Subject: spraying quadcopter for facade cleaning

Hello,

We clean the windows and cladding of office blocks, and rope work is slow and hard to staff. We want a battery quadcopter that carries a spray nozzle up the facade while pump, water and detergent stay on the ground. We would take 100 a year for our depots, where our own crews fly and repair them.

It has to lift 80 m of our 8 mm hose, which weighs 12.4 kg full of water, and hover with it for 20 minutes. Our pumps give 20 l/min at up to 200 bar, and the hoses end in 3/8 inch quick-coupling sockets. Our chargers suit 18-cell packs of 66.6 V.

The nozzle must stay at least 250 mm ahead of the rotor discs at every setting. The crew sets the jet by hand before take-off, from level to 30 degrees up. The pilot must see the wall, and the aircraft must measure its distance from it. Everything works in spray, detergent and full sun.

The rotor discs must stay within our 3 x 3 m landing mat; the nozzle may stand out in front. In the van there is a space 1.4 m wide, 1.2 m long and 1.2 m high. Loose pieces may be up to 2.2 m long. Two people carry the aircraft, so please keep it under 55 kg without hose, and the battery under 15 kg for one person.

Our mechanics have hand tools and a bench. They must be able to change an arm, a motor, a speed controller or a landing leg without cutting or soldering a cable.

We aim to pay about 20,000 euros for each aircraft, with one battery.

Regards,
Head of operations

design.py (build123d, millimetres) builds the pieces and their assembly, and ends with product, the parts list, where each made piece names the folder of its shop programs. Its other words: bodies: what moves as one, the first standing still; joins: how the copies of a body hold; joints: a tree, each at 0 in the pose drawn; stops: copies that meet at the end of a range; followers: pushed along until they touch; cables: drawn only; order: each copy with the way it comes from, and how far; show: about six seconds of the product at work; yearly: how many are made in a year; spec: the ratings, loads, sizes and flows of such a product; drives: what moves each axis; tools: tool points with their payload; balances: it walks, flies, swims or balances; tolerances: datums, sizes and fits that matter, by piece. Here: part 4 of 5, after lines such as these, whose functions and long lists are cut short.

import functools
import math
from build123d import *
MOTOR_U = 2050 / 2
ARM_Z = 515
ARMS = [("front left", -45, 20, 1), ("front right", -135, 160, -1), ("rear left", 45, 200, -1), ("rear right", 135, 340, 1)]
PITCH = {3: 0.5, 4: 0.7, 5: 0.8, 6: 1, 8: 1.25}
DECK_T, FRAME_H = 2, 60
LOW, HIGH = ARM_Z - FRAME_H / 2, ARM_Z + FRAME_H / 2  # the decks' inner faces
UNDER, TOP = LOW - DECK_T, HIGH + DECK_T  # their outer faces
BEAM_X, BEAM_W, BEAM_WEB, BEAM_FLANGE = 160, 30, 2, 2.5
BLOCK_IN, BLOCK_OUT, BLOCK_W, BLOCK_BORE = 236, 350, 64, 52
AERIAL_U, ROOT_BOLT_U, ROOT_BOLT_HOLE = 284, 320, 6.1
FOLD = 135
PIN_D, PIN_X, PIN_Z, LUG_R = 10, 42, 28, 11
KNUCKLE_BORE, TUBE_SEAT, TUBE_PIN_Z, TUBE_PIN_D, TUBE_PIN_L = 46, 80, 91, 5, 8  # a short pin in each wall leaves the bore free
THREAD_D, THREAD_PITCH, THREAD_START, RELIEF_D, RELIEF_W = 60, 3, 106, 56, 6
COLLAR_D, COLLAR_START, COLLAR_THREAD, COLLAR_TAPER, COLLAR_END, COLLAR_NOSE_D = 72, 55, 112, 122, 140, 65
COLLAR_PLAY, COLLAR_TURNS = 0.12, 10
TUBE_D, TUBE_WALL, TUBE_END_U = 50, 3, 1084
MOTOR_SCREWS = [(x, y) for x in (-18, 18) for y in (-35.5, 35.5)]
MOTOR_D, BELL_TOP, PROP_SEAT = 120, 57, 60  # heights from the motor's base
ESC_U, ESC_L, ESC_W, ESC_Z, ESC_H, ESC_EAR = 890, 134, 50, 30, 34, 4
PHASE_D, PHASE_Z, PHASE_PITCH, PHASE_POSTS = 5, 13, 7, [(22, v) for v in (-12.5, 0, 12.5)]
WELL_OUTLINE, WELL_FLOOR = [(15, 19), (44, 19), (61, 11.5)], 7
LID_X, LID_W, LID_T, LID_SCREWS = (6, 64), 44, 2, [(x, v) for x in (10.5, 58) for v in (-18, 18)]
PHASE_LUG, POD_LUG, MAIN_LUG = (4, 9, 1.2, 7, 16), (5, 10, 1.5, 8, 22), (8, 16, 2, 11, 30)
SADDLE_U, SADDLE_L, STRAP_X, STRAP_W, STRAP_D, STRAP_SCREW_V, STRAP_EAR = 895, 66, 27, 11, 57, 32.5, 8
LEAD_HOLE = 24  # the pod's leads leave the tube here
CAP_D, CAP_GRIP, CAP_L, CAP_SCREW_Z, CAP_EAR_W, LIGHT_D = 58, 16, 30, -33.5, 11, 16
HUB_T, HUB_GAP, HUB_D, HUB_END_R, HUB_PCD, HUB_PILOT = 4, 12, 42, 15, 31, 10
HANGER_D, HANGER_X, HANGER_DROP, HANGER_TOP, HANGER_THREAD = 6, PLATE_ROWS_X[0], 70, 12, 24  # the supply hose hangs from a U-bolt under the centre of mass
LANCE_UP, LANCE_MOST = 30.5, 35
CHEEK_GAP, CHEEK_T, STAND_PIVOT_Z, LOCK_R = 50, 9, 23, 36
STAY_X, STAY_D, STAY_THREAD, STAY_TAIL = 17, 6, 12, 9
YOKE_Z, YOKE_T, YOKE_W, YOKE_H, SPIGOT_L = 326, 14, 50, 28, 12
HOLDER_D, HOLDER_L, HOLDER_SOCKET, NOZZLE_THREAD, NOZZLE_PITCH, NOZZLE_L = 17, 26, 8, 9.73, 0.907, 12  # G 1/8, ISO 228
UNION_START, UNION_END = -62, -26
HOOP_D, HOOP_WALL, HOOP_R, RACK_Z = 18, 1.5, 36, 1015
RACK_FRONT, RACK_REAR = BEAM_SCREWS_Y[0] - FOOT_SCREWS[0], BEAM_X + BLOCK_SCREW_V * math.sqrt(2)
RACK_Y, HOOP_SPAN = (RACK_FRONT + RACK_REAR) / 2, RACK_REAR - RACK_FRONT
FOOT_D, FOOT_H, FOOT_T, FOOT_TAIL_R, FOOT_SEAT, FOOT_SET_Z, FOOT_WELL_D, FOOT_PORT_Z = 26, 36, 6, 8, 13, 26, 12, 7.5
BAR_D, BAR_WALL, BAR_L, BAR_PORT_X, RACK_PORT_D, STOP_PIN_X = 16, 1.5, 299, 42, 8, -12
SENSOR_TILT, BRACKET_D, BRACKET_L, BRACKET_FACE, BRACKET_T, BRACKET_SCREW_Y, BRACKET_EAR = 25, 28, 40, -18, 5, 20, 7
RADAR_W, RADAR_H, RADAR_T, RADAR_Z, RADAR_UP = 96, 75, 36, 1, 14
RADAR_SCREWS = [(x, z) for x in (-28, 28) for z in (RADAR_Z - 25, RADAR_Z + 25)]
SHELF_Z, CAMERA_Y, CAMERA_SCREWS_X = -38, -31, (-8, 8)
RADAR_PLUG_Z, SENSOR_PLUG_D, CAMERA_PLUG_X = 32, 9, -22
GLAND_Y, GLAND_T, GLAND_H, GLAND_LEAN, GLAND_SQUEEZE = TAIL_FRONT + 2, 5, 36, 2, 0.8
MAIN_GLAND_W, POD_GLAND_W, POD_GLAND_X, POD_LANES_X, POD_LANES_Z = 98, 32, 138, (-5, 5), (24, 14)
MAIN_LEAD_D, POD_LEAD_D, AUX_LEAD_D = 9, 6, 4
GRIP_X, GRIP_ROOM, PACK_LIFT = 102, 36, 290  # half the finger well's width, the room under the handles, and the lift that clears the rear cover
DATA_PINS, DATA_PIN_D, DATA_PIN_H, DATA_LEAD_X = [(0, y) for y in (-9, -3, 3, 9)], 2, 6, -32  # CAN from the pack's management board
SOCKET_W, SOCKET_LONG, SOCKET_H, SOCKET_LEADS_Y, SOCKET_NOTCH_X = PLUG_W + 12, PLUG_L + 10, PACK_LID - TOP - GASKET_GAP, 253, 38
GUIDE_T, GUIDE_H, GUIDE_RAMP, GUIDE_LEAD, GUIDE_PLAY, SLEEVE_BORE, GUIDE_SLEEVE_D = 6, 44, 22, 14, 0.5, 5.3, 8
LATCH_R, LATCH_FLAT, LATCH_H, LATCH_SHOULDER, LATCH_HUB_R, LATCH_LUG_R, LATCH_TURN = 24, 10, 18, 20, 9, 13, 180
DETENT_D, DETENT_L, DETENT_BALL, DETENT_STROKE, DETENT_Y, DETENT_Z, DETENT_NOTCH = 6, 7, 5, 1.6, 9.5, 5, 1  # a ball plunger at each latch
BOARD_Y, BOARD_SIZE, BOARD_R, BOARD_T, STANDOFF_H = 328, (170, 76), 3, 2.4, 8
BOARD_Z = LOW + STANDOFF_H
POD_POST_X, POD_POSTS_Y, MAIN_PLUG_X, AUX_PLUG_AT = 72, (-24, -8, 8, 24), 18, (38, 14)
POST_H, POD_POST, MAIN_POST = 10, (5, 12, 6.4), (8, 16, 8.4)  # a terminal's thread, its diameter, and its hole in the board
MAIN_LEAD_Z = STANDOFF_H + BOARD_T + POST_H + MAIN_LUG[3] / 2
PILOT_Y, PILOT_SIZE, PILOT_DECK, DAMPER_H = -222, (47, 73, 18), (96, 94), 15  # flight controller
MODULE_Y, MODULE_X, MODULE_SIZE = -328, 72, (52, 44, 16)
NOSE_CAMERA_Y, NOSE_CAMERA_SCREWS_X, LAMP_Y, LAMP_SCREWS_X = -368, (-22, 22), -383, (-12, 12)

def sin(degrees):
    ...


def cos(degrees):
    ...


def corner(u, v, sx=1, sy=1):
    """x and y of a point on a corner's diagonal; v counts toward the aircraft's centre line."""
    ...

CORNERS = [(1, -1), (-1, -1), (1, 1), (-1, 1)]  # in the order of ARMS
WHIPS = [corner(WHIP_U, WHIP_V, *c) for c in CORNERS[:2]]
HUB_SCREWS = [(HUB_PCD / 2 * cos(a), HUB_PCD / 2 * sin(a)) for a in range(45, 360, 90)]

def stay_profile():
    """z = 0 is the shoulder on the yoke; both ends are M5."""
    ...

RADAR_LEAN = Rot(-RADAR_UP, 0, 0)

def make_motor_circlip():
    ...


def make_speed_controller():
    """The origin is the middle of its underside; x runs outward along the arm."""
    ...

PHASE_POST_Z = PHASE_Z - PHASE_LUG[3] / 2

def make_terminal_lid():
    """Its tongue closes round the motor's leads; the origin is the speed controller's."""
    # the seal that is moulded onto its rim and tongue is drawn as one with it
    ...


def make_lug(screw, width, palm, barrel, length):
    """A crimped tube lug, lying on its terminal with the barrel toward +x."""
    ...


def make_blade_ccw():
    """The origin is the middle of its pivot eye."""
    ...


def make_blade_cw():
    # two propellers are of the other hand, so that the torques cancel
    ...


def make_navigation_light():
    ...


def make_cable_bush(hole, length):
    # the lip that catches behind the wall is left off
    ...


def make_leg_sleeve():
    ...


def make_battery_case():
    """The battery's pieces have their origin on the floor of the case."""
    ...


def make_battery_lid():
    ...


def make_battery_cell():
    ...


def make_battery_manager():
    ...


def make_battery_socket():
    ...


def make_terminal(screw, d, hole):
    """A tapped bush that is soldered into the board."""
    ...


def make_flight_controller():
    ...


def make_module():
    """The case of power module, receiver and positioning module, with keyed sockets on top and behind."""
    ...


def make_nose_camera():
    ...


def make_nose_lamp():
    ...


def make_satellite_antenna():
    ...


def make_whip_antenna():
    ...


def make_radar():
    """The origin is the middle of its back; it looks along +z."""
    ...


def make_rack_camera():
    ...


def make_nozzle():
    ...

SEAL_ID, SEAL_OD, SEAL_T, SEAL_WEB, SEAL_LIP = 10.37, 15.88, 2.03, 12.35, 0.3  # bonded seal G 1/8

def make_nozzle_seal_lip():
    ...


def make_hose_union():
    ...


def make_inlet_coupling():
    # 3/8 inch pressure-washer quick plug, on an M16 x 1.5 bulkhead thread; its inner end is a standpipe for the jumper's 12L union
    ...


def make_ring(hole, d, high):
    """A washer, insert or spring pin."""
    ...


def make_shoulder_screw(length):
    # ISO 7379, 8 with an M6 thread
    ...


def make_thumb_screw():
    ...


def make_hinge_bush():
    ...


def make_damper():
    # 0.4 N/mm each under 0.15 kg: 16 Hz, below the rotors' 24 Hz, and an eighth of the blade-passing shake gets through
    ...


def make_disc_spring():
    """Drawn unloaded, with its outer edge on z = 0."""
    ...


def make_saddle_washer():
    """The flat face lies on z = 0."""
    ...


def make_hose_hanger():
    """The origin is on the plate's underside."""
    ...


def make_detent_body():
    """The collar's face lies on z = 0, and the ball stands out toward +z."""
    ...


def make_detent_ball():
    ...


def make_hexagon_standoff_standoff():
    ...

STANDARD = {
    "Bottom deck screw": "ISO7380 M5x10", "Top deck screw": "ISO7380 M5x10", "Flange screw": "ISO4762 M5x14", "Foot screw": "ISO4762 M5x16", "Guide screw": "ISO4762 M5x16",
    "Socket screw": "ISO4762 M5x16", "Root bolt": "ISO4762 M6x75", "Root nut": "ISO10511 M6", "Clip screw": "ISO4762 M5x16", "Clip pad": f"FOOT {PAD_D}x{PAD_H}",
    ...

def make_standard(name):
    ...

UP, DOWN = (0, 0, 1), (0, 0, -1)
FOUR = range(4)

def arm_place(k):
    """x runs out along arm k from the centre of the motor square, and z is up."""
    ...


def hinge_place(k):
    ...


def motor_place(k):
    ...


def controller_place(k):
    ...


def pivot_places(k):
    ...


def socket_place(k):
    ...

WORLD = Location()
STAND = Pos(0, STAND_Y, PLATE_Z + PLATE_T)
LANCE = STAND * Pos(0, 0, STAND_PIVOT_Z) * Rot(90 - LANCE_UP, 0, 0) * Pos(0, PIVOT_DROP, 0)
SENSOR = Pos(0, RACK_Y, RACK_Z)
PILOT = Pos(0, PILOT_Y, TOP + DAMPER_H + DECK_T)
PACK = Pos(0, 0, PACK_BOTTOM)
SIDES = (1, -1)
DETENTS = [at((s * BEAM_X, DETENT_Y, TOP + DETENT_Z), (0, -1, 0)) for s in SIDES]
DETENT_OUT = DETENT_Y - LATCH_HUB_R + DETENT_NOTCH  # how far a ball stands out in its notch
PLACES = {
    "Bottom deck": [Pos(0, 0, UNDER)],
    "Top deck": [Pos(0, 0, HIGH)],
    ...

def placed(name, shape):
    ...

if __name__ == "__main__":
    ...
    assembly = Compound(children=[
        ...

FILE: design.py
        *placed("Motor circlip", make_motor_circlip()),  # Motor circlip
        *placed("Speed controller", make_speed_controller()),  # Speed controller
        *placed("Blade CCW", make_blade_ccw()),  # Blade CCW
        *placed("Blade CW", make_blade_cw()),  # Blade CW
        *placed("Navigation light", make_navigation_light()),  # Navigation light
        *placed("Leg sleeve", make_leg_sleeve()),  # Leg sleeve
        *placed("Battery case", make_battery_case()),  # Battery case
        *placed("Battery lid", make_battery_lid()),  # Battery lid
        *placed("Battery cell", make_battery_cell()),  # Battery cell
        *placed("Battery manager", make_battery_manager()),  # Battery manager
        *placed("Battery socket", make_battery_socket()),  # Battery socket
        *placed("Main terminal", make_terminal(*MAIN_POST)),  # Main terminal
        *placed("Pod terminal", make_terminal(*POD_POST)),  # Pod terminal
        *placed("Main lug", make_lug(*MAIN_LUG)),  # Main lug
        *placed("Pod lug", make_lug(*POD_LUG)),  # Pod lug
        *placed("Phase lug", make_lug(*PHASE_LUG)),  # Phase lug
        *placed("Terminal lid", make_terminal_lid()),  # Terminal lid
        *placed("Flight controller", make_flight_controller()),  # Flight controller
        *placed("Nose camera", make_nose_camera()),  # Nose camera
        *placed("Nose lamp", make_nose_lamp()),  # Nose lamp
        *placed("Satellite antenna", make_satellite_antenna()),  # Satellite antenna
        *placed("Whip antenna", make_whip_antenna()),  # Whip antenna
        *placed("Radar", make_radar()),  # Radar
        *placed("Rack camera", make_rack_camera()),  # Rack camera
        *placed("Nozzle", make_nozzle()),  # Nozzle
        *placed("Hose union", make_hose_union()),  # Hose union
        *placed("Inlet coupling", make_inlet_coupling()),  # Inlet coupling
        *placed("Thumb screw", make_thumb_screw()),  # Thumb screw
        *placed("Hinge bush", make_hinge_bush()),  # Hinge bush
        *placed("Damper", make_damper()),  # Damper
        *placed("Blade spring", make_disc_spring()),  # Blade spring
        *placed("Saddle washer", make_saddle_washer()),  # Saddle washer
        *placed("Hose hanger", make_hose_hanger()),  # Hose hanger
        *placed("Detent body", make_detent_body()),  # Detent body
        *placed("Detent ball", make_detent_ball()),  # Detent ball
        *placed("Guide sleeve", make_ring(SLEEVE_BORE, GUIDE_SLEEVE_D, GUIDE_T)),  # Guide sleeve
        *placed("Power module", make_module()),  # Power module
        *placed("Positioning module", make_module()),  # Positioning module
        *placed("Receiver", make_module()),  # Receiver
        *placed("Blade screw", make_shoulder_screw(2 * HUB_T + HUB_GAP)),  # Blade screw
        *placed("Latch screw", make_shoulder_screw(LATCH_SHOULDER)),  # Latch screw
        *placed("Nozzle seal ring", make_ring(SEAL_WEB, SEAL_OD, SEAL_T)),  # Nozzle seal ring
        *placed("Nozzle seal lip", make_nozzle_seal_lip()),  # Nozzle seal lip
        *placed("Cable bush", make_cable_bush(RACK_PORT_D, DECK_T)),  # Cable bush
        *placed("Lead bush", make_cable_bush(LEAD_HOLE, 6)),  # Lead bush
        *placed("Tube pin", make_ring(3, TUBE_PIN_D, TUBE_PIN_L)),  # Tube pin
        *placed("Mount pin", make_ring(3, TUBE_PIN_D, TUBE_PIN_L)),  # Mount pin
        *placed("Stop pin", make_ring(1.8, 3, 22)),  # Stop pin
        *placed("Board standoff", make_hexagon_standoff_standoff()),  # Board standoff
        *placed("Bottom deck screw", make_standard(STANDARD["Bottom deck screw"])),  # Bottom deck screw
        *placed("Top deck screw", make_standard(STANDARD["Top deck screw"])),  # Top deck screw
        *placed("Flange screw", make_standard(STANDARD["Flange screw"])),  # Flange screw
        *placed("Foot screw", make_standard(STANDARD["Foot screw"])),  # Foot screw
        *placed("Guide screw", make_standard(STANDARD["Guide screw"])),  # Guide screw
        *placed("Socket screw", make_standard(STANDARD["Socket screw"])),  # Socket screw
        *placed("Root bolt", make_standard(STANDARD["Root bolt"])),  # Root bolt
        *placed("Root nut", make_standard(STANDARD["Root nut"])),  # Root nut
        *placed("Clip screw", make_standard(STANDARD["Clip screw"])),  # Clip screw
        *placed("Clip pad", make_standard(STANDARD["Clip pad"])),  # Clip pad
        *placed("Collar ring", make_standard(STANDARD["Collar ring"])),  # Collar ring
        *placed("Hinge washer", make_standard(STANDARD["Hinge washer"])),  # Hinge washer
        *placed("Hinge nut", make_standard(STANDARD["Hinge nut"])),  # Hinge nut
        *placed("Band screw", make_standard(STANDARD["Band screw"])),  # Band screw
        *placed("Motor screw", make_standard(STANDARD["Motor screw"])),  # Motor screw
        *placed("Strap screw", make_standard(STANDARD["Strap screw"])),  # Strap screw
        *placed("Controller screw", make_standard(STANDARD["Controller screw"])),  # Controller screw
        *placed("Cap bolt", make_standard(STANDARD["Cap bolt"])),  # Cap bolt
        *placed("Cap nut", make_standard(STANDARD["Cap nut"])),  # Cap nut
        *placed("Hub screw", make_standard(STANDARD["Hub screw"])),  # Hub screw
        *placed("Blade nut washer", make_standard(STANDARD["Blade nut washer"])),  # Blade nut washer
        *placed("Blade nut", make_standard(STANDARD["Blade nut"])),  # Blade nut
        *placed("Blade washer", make_standard(STANDARD["Blade washer"])),  # Blade washer
        *placed("Leg bolt", make_standard(STANDARD["Leg bolt"])),  # Leg bolt
        *placed("Leg nut", make_standard(STANDARD["Leg nut"])),  # Leg nut
        *placed("Skid bolt", make_standard(STANDARD["Skid bolt"])),  # Skid bolt
        *placed("Skid nut", make_standard(STANDARD["Skid nut"])),  # Skid nut
        *placed("Tee bolt", make_standard(STANDARD["Tee bolt"])),  # Tee bolt
        *placed("Tee nut", make_standard(STANDARD["Tee nut"])),  # Tee nut
        *placed("Cross tube bolt", make_standard(STANDARD["Cross tube bolt"])),  # Cross tube bolt
        *placed("Cross tube nut", make_standard(STANDARD["Cross tube nut"])),  # Cross tube nut
        *placed("Plate bolt", make_standard(STANDARD["Plate bolt"])),  # Plate bolt
        *placed("Plate nut", make_standard(STANDARD["Plate nut"])),  # Plate nut
        *placed("Mount bolt", make_standard(STANDARD["Mount bolt"])),  # Mount bolt
        *placed("Mount nut", make_standard(STANDARD["Mount nut"])),  # Mount nut
        *placed("Inlet bolt", make_standard(STANDARD["Inlet bolt"])),  # Inlet bolt
        *placed("Inlet nut", make_standard(STANDARD["Inlet nut"])),  # Inlet nut
        *placed("Coupling nut", make_standard(STANDARD["Coupling nut"])),  # Coupling nut
        *placed("Pivot bolt", make_standard(STANDARD["Pivot bolt"])),  # Pivot bolt
        *placed("Pivot nut", make_standard(STANDARD["Pivot nut"])),  # Pivot nut
        *placed("Lock bolt", make_standard(STANDARD["Lock bolt"])),  # Lock bolt
        *placed("Lock washer", make_standard(STANDARD["Lock washer"])),  # Lock washer
        *placed("Lock nut", make_standard(STANDARD["Lock nut"])),  # Lock nut
        *placed("Swivel set screw", make_standard(STANDARD["Swivel set screw"])),  # Swivel set screw
        *placed("Cone set screw", make_standard(STANDARD["Cone set screw"])),  # Cone set screw
        *placed("Stay nut", make_standard(STANDARD["Stay nut"])),  # Stay nut
        *placed("Foot set screw", make_standard(STANDARD["Foot set screw"])),  # Foot set screw
        *placed("Rack tee screw", make_standard(STANDARD["Rack tee screw"])),  # Rack tee screw
        *placed("Bracket insert", make_standard(STANDARD["Bracket insert"])),  # Bracket insert
        *placed("Radar screw", make_standard(STANDARD["Radar screw"])),  # Radar screw
        *placed("Rack camera screw", make_standard(STANDARD["Rack camera screw"])),  # Rack camera screw
        *placed("Canopy insert", make_standard(STANDARD["Canopy insert"])),  # Canopy insert
        *placed("Canopy screw", make_standard(STANDARD["Canopy screw"])),  # Canopy screw
        *placed("Rear cover bolt", make_standard(STANDARD["Rear cover bolt"])),  # Rear cover bolt
        *placed("Rear cover nut", make_standard(STANDARD["Rear cover nut"])),  # Rear cover nut
        *placed("Standoff screw", make_standard(STANDARD["Standoff screw"])),  # Standoff screw
        *placed("Board screw", make_standard(STANDARD["Board screw"])),  # Board screw
        *placed("Damper nut", make_standard(STANDARD["Damper nut"])),  # Damper nut
        *placed("Damper screw", make_standard(STANDARD["Damper screw"])),  # Damper screw
        *placed("Nose camera screw", make_standard(STANDARD["Nose camera screw"])),  # Nose camera screw
        *placed("Lamp screw", make_standard(STANDARD["Lamp screw"])),  # Lamp screw
        *placed("Deck dowel", make_standard(STANDARD["Deck dowel"])),  # Deck dowel
        *placed("Whip nut", make_standard(STANDARD["Whip nut"])),  # Whip nut
        *placed("Blade thrust washer", make_standard(STANDARD["Blade thrust washer"])),  # Blade thrust washer
        *placed("Phase screw", make_standard(STANDARD["Phase screw"])),  # Phase screw
        *placed("Lid screw", make_standard(STANDARD["Lid screw"])),  # Lid screw
        *placed("Pod lug screw", make_standard(STANDARD["Pod lug screw"])),  # Pod lug screw
        *placed("Main lug screw", make_standard(STANDARD["Main lug screw"])),  # Main lug screw
        *placed("Guide washer", make_standard(STANDARD["Guide washer"])),  # Guide washer
        *placed("Corner guide bolt", make_standard(STANDARD["Corner guide bolt"])),  # Corner guide bolt
        *placed("Corner guide nut", make_standard(STANDARD["Corner guide nut"])),  # Corner guide nut
        *placed("Latch washer", make_standard(STANDARD["Latch washer"])),  # Latch washer
        *placed("Hanger nut", make_standard(STANDARD["Hanger nut"])),  # Hanger nut
        *placed("Hanger back nut", make_standard(STANDARD["Hanger back nut"])),  # Hanger back nut
    ])

# ================================================================ the product
ANODISED, BRIGHT, STAINLESS, NYLON, RED = "#2e2f31 anodised", "aluminium", "stainless steel", "#2a2a2c plastic", "#e8202a plastic"
MADE = {
    "Bottom deck": ("aluminium 7075-T6", ANODISED),
    "Top deck": ("aluminium 7075-T6", ANODISED),
    "Side beam": ("aluminium 6061-T6", ANODISED),
    "Cross beam": ("aluminium 6061-T6", ANODISED),
    "Corner block": ("aluminium 6061-T6", ANODISED),
    "Arm clip left": ("PA12", NYLON),
    "Arm clip right": ("PA12", NYLON),
    "Hinge root": ("aluminium 7075-T6", ANODISED),
    "Hinge knuckle": ("aluminium 7075-T6", ANODISED),
    "Lock collar": ("aluminium 7075-T6", ANODISED),
    "Hinge pin": ("alloy steel 42CrMo4", "zinc steel"),
    "Hinge liner": ("PA6", NYLON),
    "Motor mount": ("aluminium 6061-T6", ANODISED),
    "Controller saddle": ("PA12", NYLON),
    "Controller strap": ("PA12", NYLON),
    "End cap": ("PA12", NYLON),
    "Hub plate": ("aluminium 7075-T6", ANODISED),
    "Hub spacer": ("aluminium 6061-T6", BRIGHT),
    "Lag stop": ("PA12", NYLON),
    "Leg flange": ("aluminium 6061-T6", ANODISED),
    "Leg socket": ("aluminium 6061-T6", ANODISED),
    "Leg": ("aluminium 6061-T6", ANODISED),
    "Skid": ("aluminium 6061-T6", ANODISED),
    "Skid collar": ("acetal (POM)", NYLON),
    "Leg tee": ("PA12", NYLON),
    "Cross tube": ("aluminium 6061-T6", ANODISED),
    "Lance plate": ("aluminium 5052-H32", ANODISED),
    "Inlet bracket": ("aluminium 5052-H32", ANODISED),
    "Lance mount": ("aluminium 6061-T6", ANODISED),
    "Lance swivel": ("aluminium 6061-T6", ANODISED),
    "Lance boom": ("aluminium 6061-T6", ANODISED),
    "Lance stay": ("stainless steel 303", STAINLESS),
    "Lance yoke": ("aluminium 6061-T6", ANODISED),
    "Lance sheath": ("aluminium 6061-T6", BRIGHT),
    "Lance cone": ("aluminium 6061-T6", BRIGHT),
    "Lance tube": ("stainless steel 316", STAINLESS),
    "Nozzle holder": ("stainless steel 316", STAINLESS),
    "Rack foot": ("aluminium 6061-T6", ANODISED),
    "Rack hoop": ("aluminium 6061-T6", ANODISED),
    "Rack crossbar": ("aluminium 6061-T6", ANODISED),
    "Rack tee": ("PA12", NYLON),
    "Sensor bracket": ("PA12", NYLON),
    "Canopy": ("ASA", RED),
    "Nose window": ("acrylic", "#262829 plastic"),
    "Nose tray": ("PA12", NYLON),
    "Canopy gasket": ("foam", "black rubber"),
    "Rear cover": ("ASA", RED),
    "Rear gasket": ("foam", "black rubber"),
    "Main gland": ("rubber EPDM", "black rubber"),
    "Pod gland": ("rubber EPDM", "black rubber"),
    "Socket gasket": ("foam", "black rubber"),
    "Corner guide left": ("PA12", NYLON),
    "Corner guide right": ("PA12", NYLON),
    "Battery guide left": ("PA12", NYLON),
    "Battery guide right": ("PA12", NYLON),
    "Battery latch": ("PA12", NYLON),
    "Controller deck": ("aluminium 7075-T6", ANODISED),
    "Distribution board": ("FR4", "green plastic"),
}


def thread(d, pitch, start, end, male=False):
    return {"male": male, "d": d, "pitch": pitch, "from": list(start), "to": list(end)}


def tap_holes(d, points, start, end):
    return [thread(d, PITCH[d], (*p, start), (*p, end)) for p in points]


def unit(name, material, finish, grams, threads=()):
    return {"bought": name, "material": material, "finish": finish, "grams": grams, **({"threads": list(threads)} if threads else {})}


MOTOR = "brushless outrunner motor 11122, 60 rpm/V, 75.6 V, 150 A peak, IPX6"
BATTERY = "high-energy lithium battery pack 18S 40 Ah 66.6 V, 13.3 kg, 300 A peak, with protection board, fuse, thermistors and CAN, IP65"
SEAL = "bonded seal G 1/8, 10.37 x 15.88 x 2.03, nitrile, 400 bar"
PLUNGER = "press-in ball plunger 6 x 7, stainless, 1.6 stroke, 6 to 12 N"
SPRING_PIN = "slotted spring pin ISO 8752 5 x 8, stainless"
SHOULDER_THREAD = [thread(6, 1, (0, 0, -2.6), (0, 0, -11), True)]
STUD = [thread(6, 1, (0, 0, 0), (0, 0, -8), True)]
BOUGHT = {
    "Arm tube": unit("roll-wrapped carbon-epoxy tube 50 x 44, 110 GPa, ground to h9, cut to length", "carbon fibre epoxy", "#2e2f31 plastic", 450),
    "Motor base": unit(MOTOR, "aluminium", ANODISED, 220, tap_holes(5, MOTOR_SCREWS, 0, 8)),
    "Motor stator": unit(MOTOR, "electrical steel", "steel", 520),
    "Motor winding": unit(MOTOR, "copper", "copper", 280),
    "Motor bearing": unit(MOTOR, "bearing steel", "steel", 30),
    "Motor magnets": unit(MOTOR, "neodymium", "nickel", 125),
    "Motor bell": unit(MOTOR, "aluminium and steel", ANODISED, 330, tap_holes(4, HUB_SCREWS, PROP_SEAT, 48)),
    "Motor circlip": unit(MOTOR, "spring steel", "blackened steel", 0.75),
    "Speed controller": unit("field-oriented speed controller 18S 150 A, potted, IP67", "aluminium", ANODISED, 330,
                             tap_holes(4, PHASE_POSTS, PHASE_POST_Z, PHASE_POST_Z - 8) + tap_holes(3, LID_SCREWS, ESC_H, ESC_H - 7)),
    "Terminal lid": unit("speed controller's terminal lid with seal, IP67", "PA6-GF30 V0", NYLON, 9),
    "Phase lug": unit("tube lug M4, tinned copper, crimped on the motor's lead, 150 A peak", "copper", "tin-plated steel", 3),
    "Blade spring": {**unit("disc spring 20 x 8.2 x 0.6, free height 1.3, stainless, 310 N at 1.0", "stainless spring steel 301", STAINLESS, 1.2), "flexible": True},
    "Blade CCW": unit("folding propeller blade 48 x 17.5 inch, anticlockwise", "carbon-filled nylon", "#3a3b3d plastic", 190),
    "Blade CW": unit("folding propeller blade 48 x 17.5 inch, clockwise", "carbon-filled nylon", "#3a3b3d plastic", 190),
    "Navigation light": unit("LED navigation light 12 V 1 W, for a 16 mm hole, IP67", "polycarbonate", "#46484b plastic", 6),
    "Leg sleeve": {**unit("foam rubber sleeve 28 x 46 x 200", "foam", "black rubber", 45), "flexible": True},
    "Battery case": unit(BATTERY, "PC-ABS V0", "#2b2c2e plastic", 1500),
    "Battery lid": unit(BATTERY, "PC-ABS V0", "#38393b plastic", 600),
    "Battery cell": unit(BATTERY, "lithium pouch", "aluminium", 600),
    "Battery manager": unit(BATTERY, "FR4 and aluminium", "green plastic", 400),
    "Battery socket": unit("floating anti-spark blade socket for a battery, 100 V 300 A, with four CAN contacts, drains, sleeved ears and two leads of 25 mm2", "PA6-GF30 V0", NYLON, 130),
    "Pod terminal": unit("solder-in screw terminal M5 for a board, 180 A", "brass", "tin-plated steel", 9, tap_holes(5, [(0, 0)], POST_H, 0.5)),
    "Pod lug": unit("tube lug M5, tinned copper, crimped on 8 mm2, 180 A peak", "copper", "tin-plated steel", 4),
    "Main terminal": unit("solder-in screw terminal M8 for a board, 320 A", "brass", "tin-plated steel", 15, tap_holes(8, [(0, 0)], POST_H, 0.5)),
    "Main lug": unit("tube lug M8, tinned copper, crimped on 25 mm2, 320 A peak", "copper", "tin-plated steel", 11),
    "Flight controller": unit("flight controller with inertial sensors and CAN ports, 12 V 5 W, IP65", "aluminium", "#4a4d52 paint", 90),
    "Power module": unit("step-down power module 24 to 150 V in, 12 V 5 A out, potted, IP67", "aluminium", ANODISED, 70),
    "Positioning module": unit("dual-antenna RTK positioning module 12 V 2 W, IP65", "aluminium", "#4a4d52 paint", 50),
    "Receiver": unit("radio and video receiver 2.4 GHz, 16 channels, two camera inputs, 12 V 4 W, IP65", "aluminium", ANODISED, 55),
    "Nose camera": unit("pilot's camera 12 V 2 W on its stand, IP67", "aluminium", NYLON, 60, tap_holes(3, [(x, 0) for x in NOSE_CAMERA_SCREWS_X], 0, 6)),
    "Nose lamp": unit("twin LED lamp 12 V 4 W, IP67", "aluminium", "#18181a paint", 25, tap_holes(3, [(x, 0) for x in LAMP_SCREWS_X], 0, -6)),
    "Satellite antenna": unit("helical satellite antenna with a hollow M6 stud and a lead with a 4 mm MMCX plug, IP67", "ABS", NYLON, 35, STUD),
    "Whip antenna": unit("whip antenna 2.4 GHz with a hollow M6 stud and a lead with a 4 mm MMCX plug, IP67", "ABS", NYLON, 12, STUD),
    "Radar": unit("wall-distance radar 77 GHz, CAN, 12 V 3 W, IP67", "aluminium", "#38393b plastic", 190, tap_holes(4, [(x, z - RADAR_Z) for x, z in RADAR_SCREWS], 0, 8)),
    "Rack camera": unit("4K camera 12 V 3 W on a hanging mount, IP67", "aluminium", NYLON, 65, tap_holes(3, [(x, 0) for x in CAMERA_SCREWS_X], 0, -6)),
    "Nozzle": unit("flat-fan nozzle 25 degrees, 14 l/min at 100 bar, G 1/8, 250 bar", "stainless steel 303", STAINLESS, 15, [thread(NOZZLE_THREAD, NOZZLE_PITCH, (0, 0, 0), (0, 0, -NOZZLE_L), True)]),
    "Nozzle seal ring": unit(SEAL, "zinc steel", "zinc steel", 1.24),
    "Nozzle seal lip": unit(SEAL, "rubber", "black", 0.09),
    "Hose union": unit("cutting-ring hose fitting 12L, 315 bar", "stainless steel 316", STAINLESS, 70),
    "Inlet coupling": unit("bulkhead quick coupling plug 3/8 inch with a 12 mm standpipe, 350 bar", "brass", "brass", 95, [thread(16, 1.5, (0, 0, 0), (0, 0, -15), True)]),
    "Thumb screw": unit("knurled thumb screw M4 x 16, with collar, head 16 x 9.5", "stainless steel 303", "blackened steel", 9, [thread(4, 0.7, (0, 0, 0), (0, 0, -16), True)]),
    "Hinge bush": unit("flanged composite bush 10 x 12 x 12, flange 18", "mild steel strip with sintered bronze and PTFE lining", "tin-plated steel", 4.2),
    "Damper": unit("hollow silicone ball damper 15 x 15 M4, 0.4 N/mm, for 30 to 60 g, stud 10 mm and tapped hole", "silicone", "black rubber", 4, [thread(4, 0.7, (0, 0, 0), (0, 0, -10), True), *tap_holes(4, [(0, 0)], DAMPER_H, DAMPER_H - 5)]),
    "Lead bush": unit("push-in rubber cable bush for a 24 mm hole, bore 21", "rubber EPDM", "black rubber", 1),
    "Saddle washer": unit("saddle washer 18 for a 16 mm tube, M4, aluminium", "aluminium", ANODISED, 2.4),
    "Hose hanger": unit("U-bolt M6, 50 inside x 85, stainless A4", "stainless steel 316", STAINLESS, 44,
                        [thread(HANGER_D, 1, (s * HANGER_X, 0, HANGER_TOP), (s * HANGER_X, 0, HANGER_TOP - HANGER_THREAD), True) for s in SIDES]),
    "Detent body": unit(PLUNGER, "stainless steel 303", STAINLESS, 0.6),
    "Detent ball": unit(PLUNGER, "hardened stainless steel", STAINLESS, 0.5),
    "Blade screw": unit("shoulder screw 8 x 20, M6, ISO 7379, stainless A4-80", "stainless steel 316", STAINLESS, 15, SHOULDER_THREAD),
    "Latch screw": unit("shoulder screw 8 x 20, M6, ISO 7379, stainless A4-80", "stainless steel 316", STAINLESS, 15, SHOULDER_THREAD),
    "Guide sleeve": unit("round spacer M5 x 6, plain, outside 8, stainless", "stainless steel 303", STAINLESS, 1.3),
    "Cable bush": unit("slit push-in rubber cable bush for an 8 mm hole, bore 5", "rubber EPDM", "black rubber", 0.2),
    **{name: unit(SPRING_PIN, "stainless spring steel 301", STAINLESS, 0.8) for name in ("Tube pin", "Mount pin")},
    "Stop pin": unit("slotted spring pin ISO 8752 3 x 22, stainless", "stainless spring steel 301", STAINLESS, 0.8),
    "Board standoff": unit("hexagon standoff M3 x 8, female-female, 5.5 across flats, brass", "brass", "brass", 1.41, [thread(3, 0.5, (0, 0, z), (0, 0, STANDOFF_H / 2)) for z in (0, STANDOFF_H)]),
}
PIECES = {
    **{name: {"folder": name.lower().replace(" ", "_"), "material": material, "finish": finish} for name, (material, finish) in MADE.items()},
    **BOUGHT,
    **{name: {"bought": size, **({"finish": "blackened steel"} if size.startswith(("ISO", "TAPPING")) else {})} for name, size in STANDARD.items()},  # black-oxide stainless
}
PIECES["Hinge knuckle"]["threads"] = [thread(THREAD_D, THREAD_PITCH, (0, 0, THREAD_START), (0, 0, COLLAR_END), True)]
PIECES["Lock collar"]["threads"] = [thread(THREAD_D, THREAD_PITCH, (0, 0, COLLAR_THREAD), (0, 0, COLLAR_END))]
PIECES["Lance stay"]["threads"] = [thread(5, 0.8, (0, 0, 1.6), (0, 0, STAY_THREAD), True), thread(5, 0.8, (0, 0, stay_profile()[0][1]), (0, 0, stay_profile()[0][1] + STAY_THREAD), True)]
PIECES["Lance yoke"]["threads"] = tap_holes(5, [(s * STAY_X, 0) for s in SIDES], 0, YOKE_T)


def every(*names):
    return [f"{name}-{i + 1}" for name in names for i in range(len(PLACES[name]))]


def share(k, *names, parts=4):
    """The copies that belong to corner k, or to side k of two."""
    return [copy for name in names for copy in every(name)[k * len(PLACES[name]) // parts:(k + 1) * len(PLACES[name]) // parts]]


def blades(k):
    return share(k // 2, "Blade CCW" if ARMS[k][3] > 0 else "Blade CW", parts=2)


def place_of(copy):
    name, _, number = copy.rpartition("-")
    return PLACES[name][int(number) - 1]


def point(place, p=(0, 0, 0)):
    return [round(v, 4) for v in (place * Pos(*p)).position]


def way(place, d=UP):
    return [round(v, 6) + 0.0 for v in ((place * Pos(*d)).position - place.position).normalized()]


# ---------------------------------------------------------------- bodies and joints
MOTOR_FIXED, MOTOR_TURNING = ("Motor base", "Motor stator", "Motor winding", "Motor bearing"), ("Motor bell", "Motor magnets", "Motor circlip")
ON_ARM = ("Hinge knuckle", "Hinge bush", "Collar ring", "Arm tube", "Tube pin", "Lead bush", "Motor mount", "Mount pin", "Band screw", "Motor screw", *MOTOR_FIXED, "Controller saddle", "Controller strap",
          "Strap screw", "Speed controller", "Controller screw", "Phase lug", "Phase screw", "Terminal lid", "Lid screw", "End cap", "Cap bolt", "Cap nut", "Navigation light")
ON_ROTOR = (*MOTOR_TURNING, "Hub plate", "Hub spacer", "Hub screw", "Blade screw", "Blade nut washer", "Blade nut", "Blade washer", "Blade thrust washer", "Blade spring", "Lag stop")
ROOT_LINERS, KNUCKLE_LINERS = (share(half, "Hinge liner", parts=2) for half in (0, 1))
LATCHES = [("left", -LATCH_TURN), ("right", LATCH_TURN)]
PACK_PARTS = every("Battery case", "Battery lid", "Battery cell", "Battery manager")
bodies = {
    "frame": ["Bottom deck-1"],
    "lance": every("Lance swivel", "Lock bolt", "Lock washer", "Lock nut", "Swivel set screw", "Lance boom", "Lance stay", "Stay nut", "Lance yoke", "Lance sheath", "Lance cone",
                   "Cone set screw", "Lance tube", "Nozzle holder", "Nozzle seal ring", "Nozzle seal lip", "Nozzle") + ["Hose union-1"],
    "sensor head": every("Sensor bracket", "Bracket insert", "Thumb screw", "Radar", "Radar screw", "Rack camera", "Rack camera screw"),
    "battery": PACK_PARTS,
    **{f"{side} {part}": [f"{name}-{i + 1}"] for i, (side, _) in enumerate(LATCHES) for part, name in (("latch", "Battery latch"), ("detent", "Detent ball"))},
}
joints = [
    {"name": "lance tilt", "type": "hinge", "on": "frame", "moves": "lance", "at": point(STAND, (0, 0, STAND_PIVOT_Z)), "axis": [-1, 0, 0], "range": [-LANCE_UP, LANCE_MOST - LANCE_UP],
     "holds_by": ["Lock washer-1", "Lance mount-1"]},  # the lock nut is slackened to set it, and has no joint of its own; so too the sensor head's thumb screw
    {"name": "sensor tilt", "type": "hinge", "on": "frame", "moves": "sensor head", "at": point(SENSOR), "axis": [-1, 0, 0], "range": [-SENSOR_TILT, SENSOR_TILT],
     "holds_by": ["Sensor bracket-1", "Rack crossbar-1"]},
    *({"name": f"{side} latch", "type": "hinge", "on": "frame", "moves": f"{side} latch", "at": point(PLACES["Battery latch"][i]), "axis": list(UP), "range": sorted((0, turn)),
       "holds_by": [f"Detent ball-{i + 1}", f"Battery latch-{i + 1}"]} for i, (side, turn) in enumerate(LATCHES)),
    *({"name": f"{side} detent", "type": "slide", "on": "frame", "moves": f"{side} detent", "at": point(place), "axis": way(place, DOWN),
       "range": [round(DETENT_OUT - DETENT_STROKE, 2), DETENT_OUT]} for (side, _), place in zip(LATCHES, DETENTS)),
    {"name": "battery lift", "type": "slide", "on": "frame", "moves": "battery", "at": point(PACK), "axis": list(UP), "range": [0, PACK_LIFT], "comes_out": True, "holds_by": "hand",
     "after": {f"{side} latch": turn for side, turn in LATCHES}},  # once clear of its guides it leaves the slide's line, rearward between the rack's posts
]
stops = [
    *({"joint": "lance tilt", "at": end, "between": ["Lock bolt-1", "Lance mount-1"]} for end in (-LANCE_UP, LANCE_MOST - LANCE_UP)),
    *({"joint": "sensor tilt", "at": end, "between": ["Sensor bracket-1", "Stop pin-1"]} for end in (-SENSOR_TILT, SENSOR_TILT)),
    {"joint": "battery lift", "at": 0, "between": ["Battery case-1", "Top deck-1"]},
    *({"joint": f"{side} latch", "at": end, "between": [f"Battery latch-{i + 1}", f"Battery guide {side}-1"]} for i, (side, turn) in enumerate(LATCHES) for end in (0, turn)),
]
followers = [{"joint": f"{side} detent", "between": [f"Detent ball-{i + 1}", f"Battery latch-{i + 1}"], "toward": -1} for i, (side, _) in enumerate(LATCHES)]
ARM_CLIPS = ["Arm clip left-1", "Arm clip right-1", "Arm clip left-2", "Arm clip right-2"]
BLADE_FOLD, REAR_PARK, SPIN = 90, 20, 1440  # the rear rotors are parked outward, so that their blades clear the front hinges
STOWED, drives = {}, []
for k, (name, _, _, hand) in enumerate(ARMS):
    n = k + 1
    bodies |= {f"{name} arm": [*share(k, *ON_ARM), KNUCKLE_LINERS[k]], f"{name} collar": [f"Lock collar-{n}"], f"{name} rotor": share(k, *ON_ROTOR),
               **{f"{name} blade {i + 1}": [copy] for i, copy in enumerate(blades(k))}}
    stowed = {f"{name} lock": 360 * COLLAR_TURNS, f"{name} blade 1": BLADE_FOLD, f"{name} blade 2": -BLADE_FOLD}
    stowed |= {f"{name} rotor": hand * (SPIN + REAR_PARK)} if CORNERS[k][1] > 0 else {}
    STOWED |= stowed
    joints += [
        {"name": f"{name} fold", "type": "hinge", "on": "frame", "moves": f"{name} arm", "at": point(hinge_place(k), (PIN_X, 0, PIN_Z)), "axis": way(hinge_place(k), (0, 1, 0)),
         "range": [0, FOLD], "after": stowed, "holds_by": [f"Lock collar-{n}", f"Hinge root-{n}"]},
        {"name": f"{name} lock", "type": "screw", "on": f"{name} arm", "moves": f"{name} collar", "at": point(hinge_place(k)), "axis": way(hinge_place(k)), "pitch": THREAD_PITCH,
         "range": [0, 360 * COLLAR_TURNS], "comes_out": True, "holds_by": [f"Collar ring-{n}", f"Lock collar-{n}"]},
        {"name": f"{name} rotor", "type": "hinge", "on": f"{name} arm", "moves": f"{name} rotor", "at": point(motor_place(k)), "axis": list(UP)},
        *({"name": f"{name} blade {i + 1}", "type": "hinge", "on": f"{name} rotor", "moves": f"{name} blade {i + 1}", "at": point(pivot), "axis": list(UP),
           "range": [-BLADE_FOLD, BLADE_FOLD], "holds_by": [share(k, "Blade thrust washer")[i], blades(k)[i]]} for i, pivot in enumerate(pivot_places(k))),  # spin opens them
    ]
    stops += [{"joint": f"{name} fold", "at": 0, "between": [f"Hinge knuckle-{n}", f"Hinge root-{n}"]},
              {"joint": f"{name} fold", "at": FOLD, "between": [f"Arm tube-{n}", ARM_CLIPS[k]]},
              {"joint": f"{name} lock", "at": 0, "between": [f"Lock collar-{n}", f"Hinge root-{n}"]},
              *({"joint": f"{name} blade {i + 1}", "at": end, "between": [blades(k)[i], share(k, "Lag stop")[i]]} for i in (0, 1) for end in (-BLADE_FOLD, BLADE_FOLD))]
    # 0.16 N m an ampere: 70 A for good and 150 A at the peak; 60 rpm/V at 66.6 V
    drives.append({"joint": f"{name} rotor", "by": [f"Motor stator-{n}", f"Motor magnets-{n}"], "rated": 11, "peak": 24, "speed": 24000, "brake": False})

# Screws and studs in tapped metal are set with medium threadlocker, and all other bolts have locknuts. Bolts across tubes are shear pins, run up snug.
# Welds are TIG. Arm tubes, liners and lance pieces are bonded with epoxy, lights and window with silicone, and clip pads with cyanoacrylate.
# Blade screws go in with jointing compound, which keeps water out of their holes.
BUSHES = every("Cable bush")
joins = [
    *([copy, f"{host}-{k + 1}", how] for k in FOUR for name, host, how in (
        ("Hinge bush", "Hinge knuckle", "press"), ("Tube pin", "Hinge knuckle", "press"), ("Arm tube", "Hinge knuckle", "glue"), ("Motor mount", "Arm tube", "clamp"),
        ("Controller saddle", "Arm tube", "clamp"), ("Controller strap", "Arm tube", "clamp"), ("End cap", "Arm tube", "clamp"), ("Navigation light", "End cap", "glue"),
        ("Lead bush", "Arm tube", "press"), ("Motor bearing", "Motor base", "press"), ("Leg socket", "Leg flange", "weld"), ("Leg sleeve", "Leg", "press"),
        ("Mount pin", "Motor mount", "press"), ("Deck dowel", "Corner block", "press"),
    ) for copy in share(k, name)),
    *([copy, f"{host}-{k + 1}", "glue"] for liners, host in ((ROOT_LINERS, "Hinge root"), (KNUCKLE_LINERS, "Hinge knuckle")) for k, copy in enumerate(liners)),
    *([f"Detent body-{i + 1}", f"Battery guide {side}-1", "press"] for i, (side, _) in enumerate(LATCHES)),
    # a union's nut drives a cutting ring into the tube, and can be undone
    *([copy, host, "crimp"] for copy, host in zip(every("Hose union"), ("Lance tube-1", "Inlet coupling-1"))),
    *([f"Rack tee-{i + 1}", f"Rack hoop-{2 - i // 2}", "clamp"] for i in FOUR),
    *([copy, host, "press"] for copy, host in zip(BUSHES, ("Rack foot-1", "Rack hoop-1", "Rack crossbar-1", "Rack foot-2", "Rack hoop-2", "Rack crossbar-1", "Bottom deck-1"))),
    *([copy, clip, "glue"] for i, clip in enumerate(every("Arm clip left", "Arm clip right")) for copy in share(i, "Clip pad")),
    *([copy, f"{host}-1", how] for name, host, how in (
        ("Rack tee", "Rack crossbar", "clamp"), ("Stop pin", "Rack crossbar", "press"),
        ("Bracket insert", "Sensor bracket", "press"), ("Canopy insert", "Canopy", "press"),  # knurled and melted in
        ("Main gland", "Rear gasket", "glue"), ("Pod gland", "Rear gasket", "glue"), ("Socket gasket", "Battery socket", "glue"),
        ("Battery lid", "Battery case", "glue"),
        ("Nose window", "Canopy", "glue"), ("Canopy gasket", "Nose tray", "glue"), ("Rear gasket", "Bottom deck", "glue"),
        ("Battery cell", "Battery case", "glue"), ("Battery manager", "Battery case", "glue"), ("Lance sheath", "Lance yoke", "glue"), ("Lance cone", "Lance sheath", "glue"),
        ("Lance boom", "Lance swivel", "glue"), ("Nozzle holder", "Lance tube", "weld"), ("Pod terminal", "Distribution board", "solder"),
        ("Main terminal", "Distribution board", "solder"), ("Flight controller", "Controller deck", "glue"), ("Power module", "Bottom deck", "glue"),
        ("Positioning module", "Bottom deck", "glue"), ("Receiver", "Bottom deck", "glue")) for copy in every(name)),  # the electronics sit on adhesive pads
]


# ---------------------------------------------------------------- cables
def stop(body, place, p, d):
    return [body, point(place, p), way(place, d)]


def run(body, place, radius, *corners):
    """Straight runs from corner to corner, with bends of the radius."""
    corners = [Vector(c) for c in corners]
    stops = [(corners[0], corners[1] - corners[0])]
    for a, b, c in zip(corners, corners[1:], corners[2:]):
        u, v = (b - a).normalized(), (c - b).normalized()
        reach = radius * math.tan(math.radians(u.get_angle(v) / 2))
        stops += [(b - u * reach, u), (b + v * reach, v)]
    stops.append((corners[-1], corners[-1] - corners[-2]))
    kept = [s for s, after in zip(stops, stops[1:]) if (s[0] - after[0]).length > 0.5] + stops[-1:]
    return [stop(body, place, p, d) for p, d in kept]


def frame_run(sx, radius, *corners):
    return run("frame", WORLD, radius, *((sx * x, y, z) for x, y, z in corners))

def frame_stop(sx, p, d):
    return stop("frame", WORLD, (sx * p[0], *p[1:]), (sx * d[0], *d[1:]))


def cable(d, colour, *stretches):
    return {"d": d, "finish": f"{colour} rubber", "through": [s for stretch in stretches for s in stretch]}


SLACK_U, SLACK_PITCH, SLACK_QUARTERS = 490, 120, 10  # the sleeved leads are heat-set to a coil, 90 longer than the tube, which gives the fold its 60 and draws them back


def along_arm(k, beside, height, coil_r, coil_turn, exit_at, exit_r):
    """From the corner block, past the cross bolt, through the hinge, coiled along the tube, and up into the speed controller."""
    arm, body, hand, (u, v, z) = arm_place(k), f"{ARMS[k][0]} arm", math.copysign(1, cos(ARMS[k][2])), exit_at
    coil = [(SLACK_U + SLACK_PITCH * i / 4, coil_turn + 90 * i) for i in range(SLACK_QUARTERS + 1)]
    return [*(stop("frame", arm, (at_u, hand * beside, height), (1, 0, 0)) for at_u in (ROOT_BOLT_U - 10, BLOCK_OUT - 5)),
            stop(body, arm, (BLOCK_OUT + TUBE_PIN_Z, hand * beside, height), (1, 0, 0)),
            *(stop(body, arm, (at_u, hand * coil_r * cos(a), coil_r * sin(a)), (SLACK_PITCH / math.tau, -hand * coil_r * sin(a), coil_r * cos(a))) for at_u, a in coil),
            *run(body, arm, exit_r, (u - 30, v, z), (u, v, z), (u, v, ESC_Z))]


def into_block(sx, sy, z):
    """Through a corner block's side notch and round into its bore."""
    return [frame_stop(sx, (BEAM_X, sy * 206, z), (0, -sy, 0)), frame_stop(sx, (173.5, sy * 185.7, z), (0.924, -0.383 * sy, 0))]


def down_beam(sx, sy, z):
    """Through one corner block's notch, and along the inside of the side beam toward the corner sy."""
    return frame_run(sx, 22, (BEAM_X, -sy * 210, z), (BEAM_X, sy * 165, z), (BEAM_X + 20, sy * 185, z))


# Rails
#   66.6 V (54 to 75.6), from the battery: 90 A in hover with the whole hose; 25 mm2 to the distribution board's M8 terminals, and 8 mm2 from its M5 terminals to each speed controller.
#     One pod takes 50 A at rated torque and up to 160 A for seconds. The flight controller reads the pack's current over CAN and keeps the four under 300 A together,
#     which lifts 2.1 times the weight with hose; the board is rated for those 300 A.
#   66.6 V through a 5 A fuse of 10 kA breaking capacity on the board to the power module.
#   12 V, 5 A, from the power module to the flight controller, which feeds receiver, positioning module, radar and lamp through their leads; the receiver feeds both cameras.
# Each motor has three phase leads to the terminals of its speed controller, which also feeds the pod's light and takes its command from the flight controller. No encoders or brakes.
# The speed controllers start the rotors on a ramp of 1.5 N m, which the blades' friction carries.
# The battery's management board reports charge, cell voltages and temperature over CAN, so that the aircraft warns and lands before the board cuts the rail.
# Lifting the battery out isolates the aircraft.
# The rear cover, its gasket and the glands close the board's bay all round. The canopy only sheds spray: each unit under it is sealed by itself.
# Leads are threaded with their ends on, one at a time: lugs are 10 wide; signal and sensor leads end inboard in keyed, sealed plugs of 6 x 4, and the sensors have sockets.
cables = []
BOARD_TOP, GLAND_LEVEL = BOARD_Z + BOARD_T, LOW + MAIN_LEAD_Z
PILOT_Z, PILOT_FRONT, PILOT_SIDE = point(PILOT)[2] + 9, PILOT_Y - PILOT_SIZE[1] / 2 - 5, PILOT_SIZE[0] / 2 + 5
MODULE_TOP, MODULE_PORT, MODULE_REAR = LOW + MODULE_SIZE[2] + 4, MODULE_Y - 12, MODULE_Y + MODULE_SIZE[1] / 2 + 5
for k, (sx, sy) in enumerate(CORNERS):
    arm, body = arm_place(k), f"{ARMS[k][0]} arm"
    for side, colour, lug, lane in zip(SIDES, ("black", "red"), share(k, "Pod lug"), POD_LANES_X):
        x, y, level, z = POD_GLAND_X + lane, place_of(lug).position.Y, LOW + POD_LANES_Z[sy > 0], ARM_Z - 7.75 * sy + 3.25 * side
        cables.append(cable(POD_LEAD_D, colour, [stop("frame", place_of(lug), (POD_LUG[4], 0, POD_LUG[3] / 2), (1, 0, 0))],
                            frame_run(sx, 3 * POD_LEAD_D, (x - 3 * POD_LEAD_D - 1, y, level), (x, y, level), (x, GLAND_Y - GLAND_T / 2, level))[1:],
                            down_beam(sx, sy, z) if sy < 0 else into_block(sx, sy, z), along_arm(k, 11, side * 3.3, 16, side * 15, (SADDLE_U, side * 3.5, -4), 19)))
    x, y = 16 + 3 * sy, -285 + 2 * sy
    cables.append(cable(3, "grey", frame_run(sx, 12, (x, PILOT_FRONT, PILOT_Z), (x, y, PILOT_Z), (x, y, ARM_Z), (140, y, ARM_Z), (BEAM_X, -245, ARM_Z), (BEAM_X, -225, ARM_Z)),
                        into_block(sx, sy, ARM_Z) if sy < 0 else down_beam(sx, sy, ARM_Z), along_arm(k, 16, 0, 20, 0, (SADDLE_U - 7, 0, 3), 12)))
    for lug, v in zip(share(k, "Phase lug"), (-PHASE_PITCH, 0, PHASE_PITCH)):  # the middle one bows in the well, as slack
        esc, wall = controller_place(k), MOTOR_U - ESC_U - math.sqrt((MOTOR_D / 2 - 1) ** 2 - v ** 2)
        bow = [stop(body, esc, (PHASE_POSTS[0][0] + PHASE_LUG[4] + 11, 0, PHASE_Z + 2), (1, 0, 0))] if v == 0 else []
        cables.append(cable(PHASE_D, "black", [stop(body, place_of(lug), (PHASE_LUG[4], 0, PHASE_LUG[3] / 2), (1, 0, 0)), *bow],
                            run(body, esc, 0, (WELL_OUTLINE[-1][0] - 1, v, PHASE_Z), (wall, v, PHASE_Z))))
    cables.append(cable(3, "black", run(body, arm, 15, (SADDLE_U + 7, 0, ESC_Z), (SADDLE_U + 7, 0, 0), (TUBE_END_U + CAP_L - CAP_GRIP - 12, 0, 0))))
for sx, colour in zip(SIDES, ("red", "black")):
    cables.append(cable(MAIN_LEAD_D, colour, frame_run(sx, 3 * MAIN_LEAD_D, (MAIN_PLUG_X, SOCKET_LEADS_Y, TOP), (MAIN_PLUG_X, SOCKET_LEADS_Y, GLAND_LEVEL), (MAIN_PLUG_X, BOARD_Y - MAIN_LUG[4], GLAND_LEVEL))))
    port = LOW + MODULE_SIZE[2] / 2
    for aerial, z, level, x, y in ((corner(AERIAL_U, 0, 1, -1), TOP - 8, ARM_Z + 8, sx * 12, -270), (WHIPS[0], UNDER + 8, ARM_Z - 8, sx * 12 - MODULE_X, -262)):  # antenna leads
        cables.append(cable(2.5, "black", frame_run(sx, 8, (*aerial, z), (*aerial, level), (*corner(255, 0, 1, -1), level), (150, -210, level), (146, y, level),
                                                    (sx * x, y, port), (sx * x, MODULE_REAR, port))))
    if sx > 0:  # the radar, to the flight controller
        start = [stop("sensor head", SENSOR * RADAR_LEAN, (BAR_PORT_X, BRACKET_FACE + 4, RADAR_PLUG_Z - SENSOR_PLUG_D / 2), DOWN)]
        end = [(70, PILOT_Y, PILOT_Z), (PILOT_SIDE, PILOT_Y, PILOT_Z)]
    else:  # the rack camera, to the receiver
        start = run("sensor head", SENSOR, 10, (CAMERA_PLUG_X, CAMERA_Y, SHELF_Z - 3.5), (-BAR_PORT_X, CAMERA_Y, SHELF_Z - 3.5), (-BAR_PORT_X, 0, SHELF_Z - 10), (-BAR_PORT_X, 0, -28))
        end = [(100, -290, TOP + 4), (MODULE_X, MODULE_PORT, TOP - 12), (MODULE_X, MODULE_PORT, MODULE_TOP)]
    foot = TOP + FOOT_PORT_Z
    cables.append(cable(3, "black", start,
                        frame_run(sx, 9.5, (BAR_PORT_X, RACK_Y, RACK_Z + sx * 11), (BAR_PORT_X, RACK_Y, RACK_Z), (BEAM_X, RACK_Y, RACK_Z), (BEAM_X, RACK_Y - 30, RACK_Z)),
                        frame_run(sx, HOOP_R, (BEAM_X, RACK_FRONT + 60, RACK_Z), (BEAM_X, RACK_FRONT, RACK_Z), (BEAM_X, RACK_FRONT, RACK_Z - 60)),
                        frame_run(sx, 9.5, (BEAM_X, RACK_FRONT, foot + 30), (BEAM_X, RACK_FRONT, foot), (BEAM_X, -170, foot), (140, -190, TOP + 4), (115, -212, TOP + 4), *end)))
cables += [
    cable(AUX_LEAD_D, "red", frame_run(1, 13, *((AUX_PLUG_AT[0], y, z) for y, z in ((BOARD_Y + AUX_PLUG_AT[1], BOARD_TOP), (BOARD_Y + AUX_PLUG_AT[1], ARM_Z + 15), (316, ARM_Z + 15), (296, GLAND_LEVEL), (258, GLAND_LEVEL))),
                                       (70, 256, HIGH - 9), (153, 256, HIGH - 9), (153, 215, ARM_Z + 4), (153, -278, ARM_Z + 4), (MODULE_X + 12, -278, LOW + 8), (MODULE_X + 12, MODULE_REAR, LOW + 8))),
    cable(3, "grey", frame_run(-1, 9, (-DATA_LEAD_X, SOCKET_LEADS_Y, TOP), (-DATA_LEAD_X, SOCKET_LEADS_Y, HIGH - 9), (153, SOCKET_LEADS_Y, HIGH - 9), (153, 215, ARM_Z + 4),  # the battery's CAN lead
                               (153, -279, ARM_Z + 4), (16, -279, ARM_Z + 4), (16, -279, PILOT_Z), (16, PILOT_FRONT, PILOT_Z))),
    *(cable(3, "grey", frame_run(1, 12, (x, PILOT_FRONT, PILOT_Z), (x, PILOT_FRONT - 20, PILOT_Z), (to, MODULE_PORT, PILOT_Z - 25), (to, MODULE_PORT, MODULE_TOP)))
      for x, to in ((8, MODULE_X - 10), (-2, -2), (-8, 10 - MODULE_X))),
    cable(3, "black", frame_run(1, 10, (-15, NOSE_CAMERA_Y, LOW + 58), (-MODULE_X - 10, MODULE_PORT - 4, LOW + 58), (-MODULE_X - 10, MODULE_PORT, MODULE_TOP))),
    cable(3, "black", frame_run(1, 10, (3, PILOT_FRONT, PILOT_Z), (3, PILOT_FRONT - 30, PILOT_Z), (26, -345, LOW + 55), (26, LAMP_Y, LOW + 30), (0, LAMP_Y, LOW + 18), (0, LAMP_Y, UNDER))),
    # the jumper hose, made up with a union at each end: 6 mm bore, 250 bar, 220 long, bent to no less than R 100 through the lance's range
    cable(12, "black", [stop("frame", PLACES["Hose union"][1], (0, 0, UNION_START), DOWN), stop("lance", LANCE, (0, 0, UNION_START), UP)]),
]


# ---------------------------------------------------------------- order of assembly
def put(copies, direction=UP, travel=90):
    return [{"put": copies, "from": list(direction), "travel": travel}]


def fit(copies, direction=UP, travel=90):
    """Each copy comes along the direction in its own coordinates; those that come the same way share a step."""
    ways = {}
    for copy in copies:
        ways.setdefault((copy.rpartition("-")[0], tuple(way(place_of(copy), direction))), []).append(copy)
    return [step for (_, d), same in ways.items() for step in put(same, d, travel)]


def lead(copies, *moves):
    """Along several straight moves, counted from its place outward."""
    return [{"put": copies, "path": [list(move) for move in moves]}]


def group(name, steps, direction, travel):
    return [{"group": name, "steps": steps}, *put([f"@{name}"], direction, travel)]


def first(copy):
    return [{"put": [copy]}]


def bolted(name, k=0, parts=1):
    length = float(STANDARD[f"{name} bolt"].split("x")[1])
    return [*fit(share(k, f"{name} bolt", parts=parts), UP, length + 2), *fit(share(k, f"{name} nut", parts=parts), UP, 12)]


def leg_steps(k):
    n, up_leg = k + 1, way(socket_place(k), DOWN)
    return [*first(f"Leg-{n}"), {"put": [f"Leg sleeve-{n}"], "along": f"Leg-{n}"}, *fit([f"Skid collar-{n}"], DOWN, 40), *put([f"Leg tee-{n}"], up_leg, 360), *bolted("Tee", k, 4),
            *group(f"socket {n}", [*first(f"Leg flange-{n}"), *put([f"Leg socket-{n}"], DOWN, 20)], up_leg, 70), *bolted("Leg", k, 4)]


def side_steps(side):
    return [*first(f"Skid-{side + 1}"), *(step for k in (side, side + 2) for step in [*group(f"leg {k + 1}", leg_steps(k), (0, CORNERS[k][1], 0), 50), *bolted("Skid", k, 4)])]


def arm_steps(k):
    out = way(hinge_place(k))
    return [*first(f"Hinge knuckle-{k + 1}"), *fit(share(k, "Hinge bush"), UP, 20), *put(share(k, "Collar ring"), out, 50), *put(share(k, "Arm tube"), out, 70), *fit(share(k, "Tube pin"), UP, 12), *fit([KNUCKLE_LINERS[k]], UP, 70),
            *put(share(k, "Lock collar"), out, 700), *put(share(k, "Lead bush"), UP, 10), *put(share(k, "Controller saddle")), *put(share(k, "Speed controller")),
            *put(share(k, "Controller strap"), DOWN), *fit(share(k, "Strap screw", "Controller screw"), UP, 22),
            *put(share(k, "Motor mount"), out, 110), *fit(share(k, "Mount pin"), UP, 12), *fit(share(k, "Band screw"), UP, 25), *put(share(k, *MOTOR_FIXED, *MOTOR_TURNING)), *fit(share(k, "Motor screw"), UP, 15),
            *fit(share(k, "Phase lug", "Phase screw", "Terminal lid", "Lid screw"), UP, 30),
            *put(share(k, "End cap"), out, 30), *bolted("Cap", k, 4), *put(share(k, "Navigation light"), out, 20)]


def propeller_steps(k):
    lower, upper = share(k, "Hub plate")
    return [*first(lower), *put(share(k, "Hub spacer")), *put(share(k, "Lag stop")), *put(share(k, "Blade washer")), *put(blades(k)), *put(share(k, "Blade thrust washer")), *put(share(k, "Blade spring")),
            *put([upper]), *fit(share(k, "Blade screw")), *fit(share(k, "Blade nut washer", "Blade nut"))]


ALONG_LANCE = way(LANCE)
SADDLE_WASHERS = every("Saddle washer")
order = [
    *first("Bottom deck-1"), *put(every("Corner block")), *put(every("Side beam", "Cross beam")), *fit(every("Bottom deck screw"), UP, 15),
    *group("top deck", [*first("Top deck-1"), *put(every("Damper")), *fit(every("Damper nut")), *put(every("Corner guide left", "Corner guide right")), *bolted("Corner guide")], UP, 40),
    *fit(every("Top deck screw"), UP, 15), *fit(every("Deck dowel"), DOWN, 12),
    *group("landing gear", [
        *group("left side", side_steps(0), UP, 10), *put(every("Cross tube"), (-1, 0, 0), 40), *group("right side", side_steps(1), (-1, 0, 0), 40), *bolted("Cross tube"),
        {"group": "lance plate", "steps": [*first("Lance plate-1"), *put(["Lance mount-1"]), *bolted("Mount"), *put(["Inlet bracket-1"], DOWN), *bolted("Inlet"), *fit(every("Inlet coupling", "Coupling nut"), UP, 45),
                                           *group("hanger", [*first("Hose hanger-1"), *put(every("Hanger back nut"), UP, 20)], DOWN, 20), *fit(every("Hanger nut"), UP, 12)]},
        *put(SADDLE_WASHERS[::2], UP, 10), *lead(["@lance plate"], (0, 0, 80), (0, -760, 0)),
        *put(SADDLE_WASHERS[1::2], DOWN, 10), *bolted("Plate")], DOWN, 40), *fit(every("Flange screw"), UP, 16),
    *fit(every("Hinge root"), UP, 70), *bolted("Root"), *fit(ROOT_LINERS, UP, 80), *put(every("Arm clip left"), (1, 0, 0), 20), *put(every("Arm clip right"), (-1, 0, 0), 20), *fit(every("Clip screw"), UP, 18),
    *fit(every("Clip pad"), DOWN, 10),
    *(step for k in FOUR for step in [*group(f"arm {k + 1}", arm_steps(k), way(hinge_place(k)), 70), *fit(share(k, "Hinge pin", "Hinge washer", "Hinge nut"), UP, 85)]),
    *(step for i, (side, _) in enumerate(LATCHES) for step in group(f"{side} guide", [*first(f"Battery guide {side}-1"), *put(share(i, "Detent body", "Detent ball", parts=2), (0, -1, 0), 12)], UP, 90)),
    *put(["Battery socket-1"]), *put(["Socket gasket-1"]), *fit(every("Guide sleeve", "Guide washer", "Guide screw", "Socket screw"), UP, 20),
    *lead(["Rear gasket-1"], (0, 0, 10), (0, 10, 0), (0, 0, 90)), *put(every("Board standoff")), *fit(every("Standoff screw"), UP, 10),
    *group("board", [*first("Distribution board-1"), *put(every("Pod terminal", "Main terminal"))], UP, 40), *fit(every("Board screw"), UP, 10),
    *put(every("Main gland", "Pod gland"), UP, 20), *fit(every("Pod lug", "Main lug", "Pod lug screw", "Main lug screw"), UP, 15),
    *put(["Controller deck-1"]), *fit(every("Damper screw"), UP, 10), *put(every("Flight controller", "Power module", "Positioning module", "Receiver")),
    *put(BUSHES[6:], UP, 5), *put(["Nose lamp-1"], DOWN, 15), *fit(every("Lamp screw"), UP, 10), *put(["Nose camera-1"]), *fit(every("Nose camera screw", "Satellite antenna", "Whip antenna", "Whip nut"), UP, 10),
    *put(every("Rack foot")), *fit(every("Foot screw"), UP, 20), *put(every("Rack hoop"), UP, 40), *fit(every("Foot set screw"), UP, 10), *fit(BUSHES[:2] + BUSHES[3:5], UP, 5),
    *group("sensor head", [
        *first("Rack crossbar-1"), *group("bracket", [*first("Sensor bracket-1"), *fit(["Bracket insert-1"], UP, 10), *put(["Rack camera-1"], DOWN), *fit(every("Rack camera screw"), UP, 12),
                                                      *fit(every("Radar", "Radar screw"), UP, 15)], (1, 0, 0), 180), *fit(every("Stop pin", "Thumb screw"), UP, 25), *fit(BUSHES[2::3], UP, 5)], UP, 40),
    *put(every("Rack tee")[::2]), *(step for copy, s in zip(every("Rack tee")[1::2], SIDES) for step in lead([copy], (0, 0, -30), (-s * 60, 0, 0), (0, 0, 90))), *put(every("Rack tee screw")[::2]),
    *(step for copy, s in zip(every("Rack tee screw")[1::2], SIDES) for step in lead([copy], (0, 0, -30), (-s * 60, 0, 0), (0, 0, 90))),
    *group("lance", [
        *first("Lance swivel-1"), *put(["Lance boom-1"], ALONG_LANCE, 20),
        *group("yoke", [*first("Lance yoke-1"), *fit(every("Lance stay"), DOWN, 20), *put(["Lance sheath-1"], ALONG_LANCE, 20), *put(["Lance cone-1"], ALONG_LANCE, 20)], ALONG_LANCE, 60),
        *fit(every("Stay nut"), UP, 15), *group("water tube", [*first("Lance tube-1"), *put(["Nozzle holder-1"], ALONG_LANCE, 20)], ALONG_LANCE, 660),
        *put(every("Nozzle seal ring", "Nozzle seal lip"), ALONG_LANCE, 10), *fit(every("Swivel set screw", "Cone set screw", "Nozzle"), UP, 20), *fit(["Hose union-1"], DOWN, 20)], ALONG_LANCE, 110),
    *bolted("Pivot"), *fit(every("Lock washer"), UP, 10), *bolted("Lock"), *fit(["Hose union-2"], DOWN, 20),
    *put(["Nose tray-1"]), *put(["Canopy gasket-1"]),
    *group("canopy", [*first("Canopy-1"), *fit(every("Canopy insert"), UP, 45), *lead(["Nose window-1"], (0, 10, 0), (0, 0, -100))], UP, 120), *fit(every("Canopy screw"), UP, 62),
    *put(["Rear cover-1"]), *bolted("Rear cover"),
    *(step for k in FOUR for step in [*group(f"propeller {k + 1}", propeller_steps(k), UP, 40), *fit(share(k, "Hub screw"), UP, 32)]),
    *lead(PACK_PARTS, (0, 0, PACK_LIFT), (0, 560, 0)),
    *(step for i, s in enumerate(SIDES) for name in ("Battery latch", "Latch washer", "Latch screw") for step in lead([f"{name}-{i + 1}"], (0, 0, 35), (s * 60, 0, 0), (0, 0, 500))),
]

HANGER_POINT = point(PLACES["Hose hanger"][0], (0, 0, -HANGER_DROP))
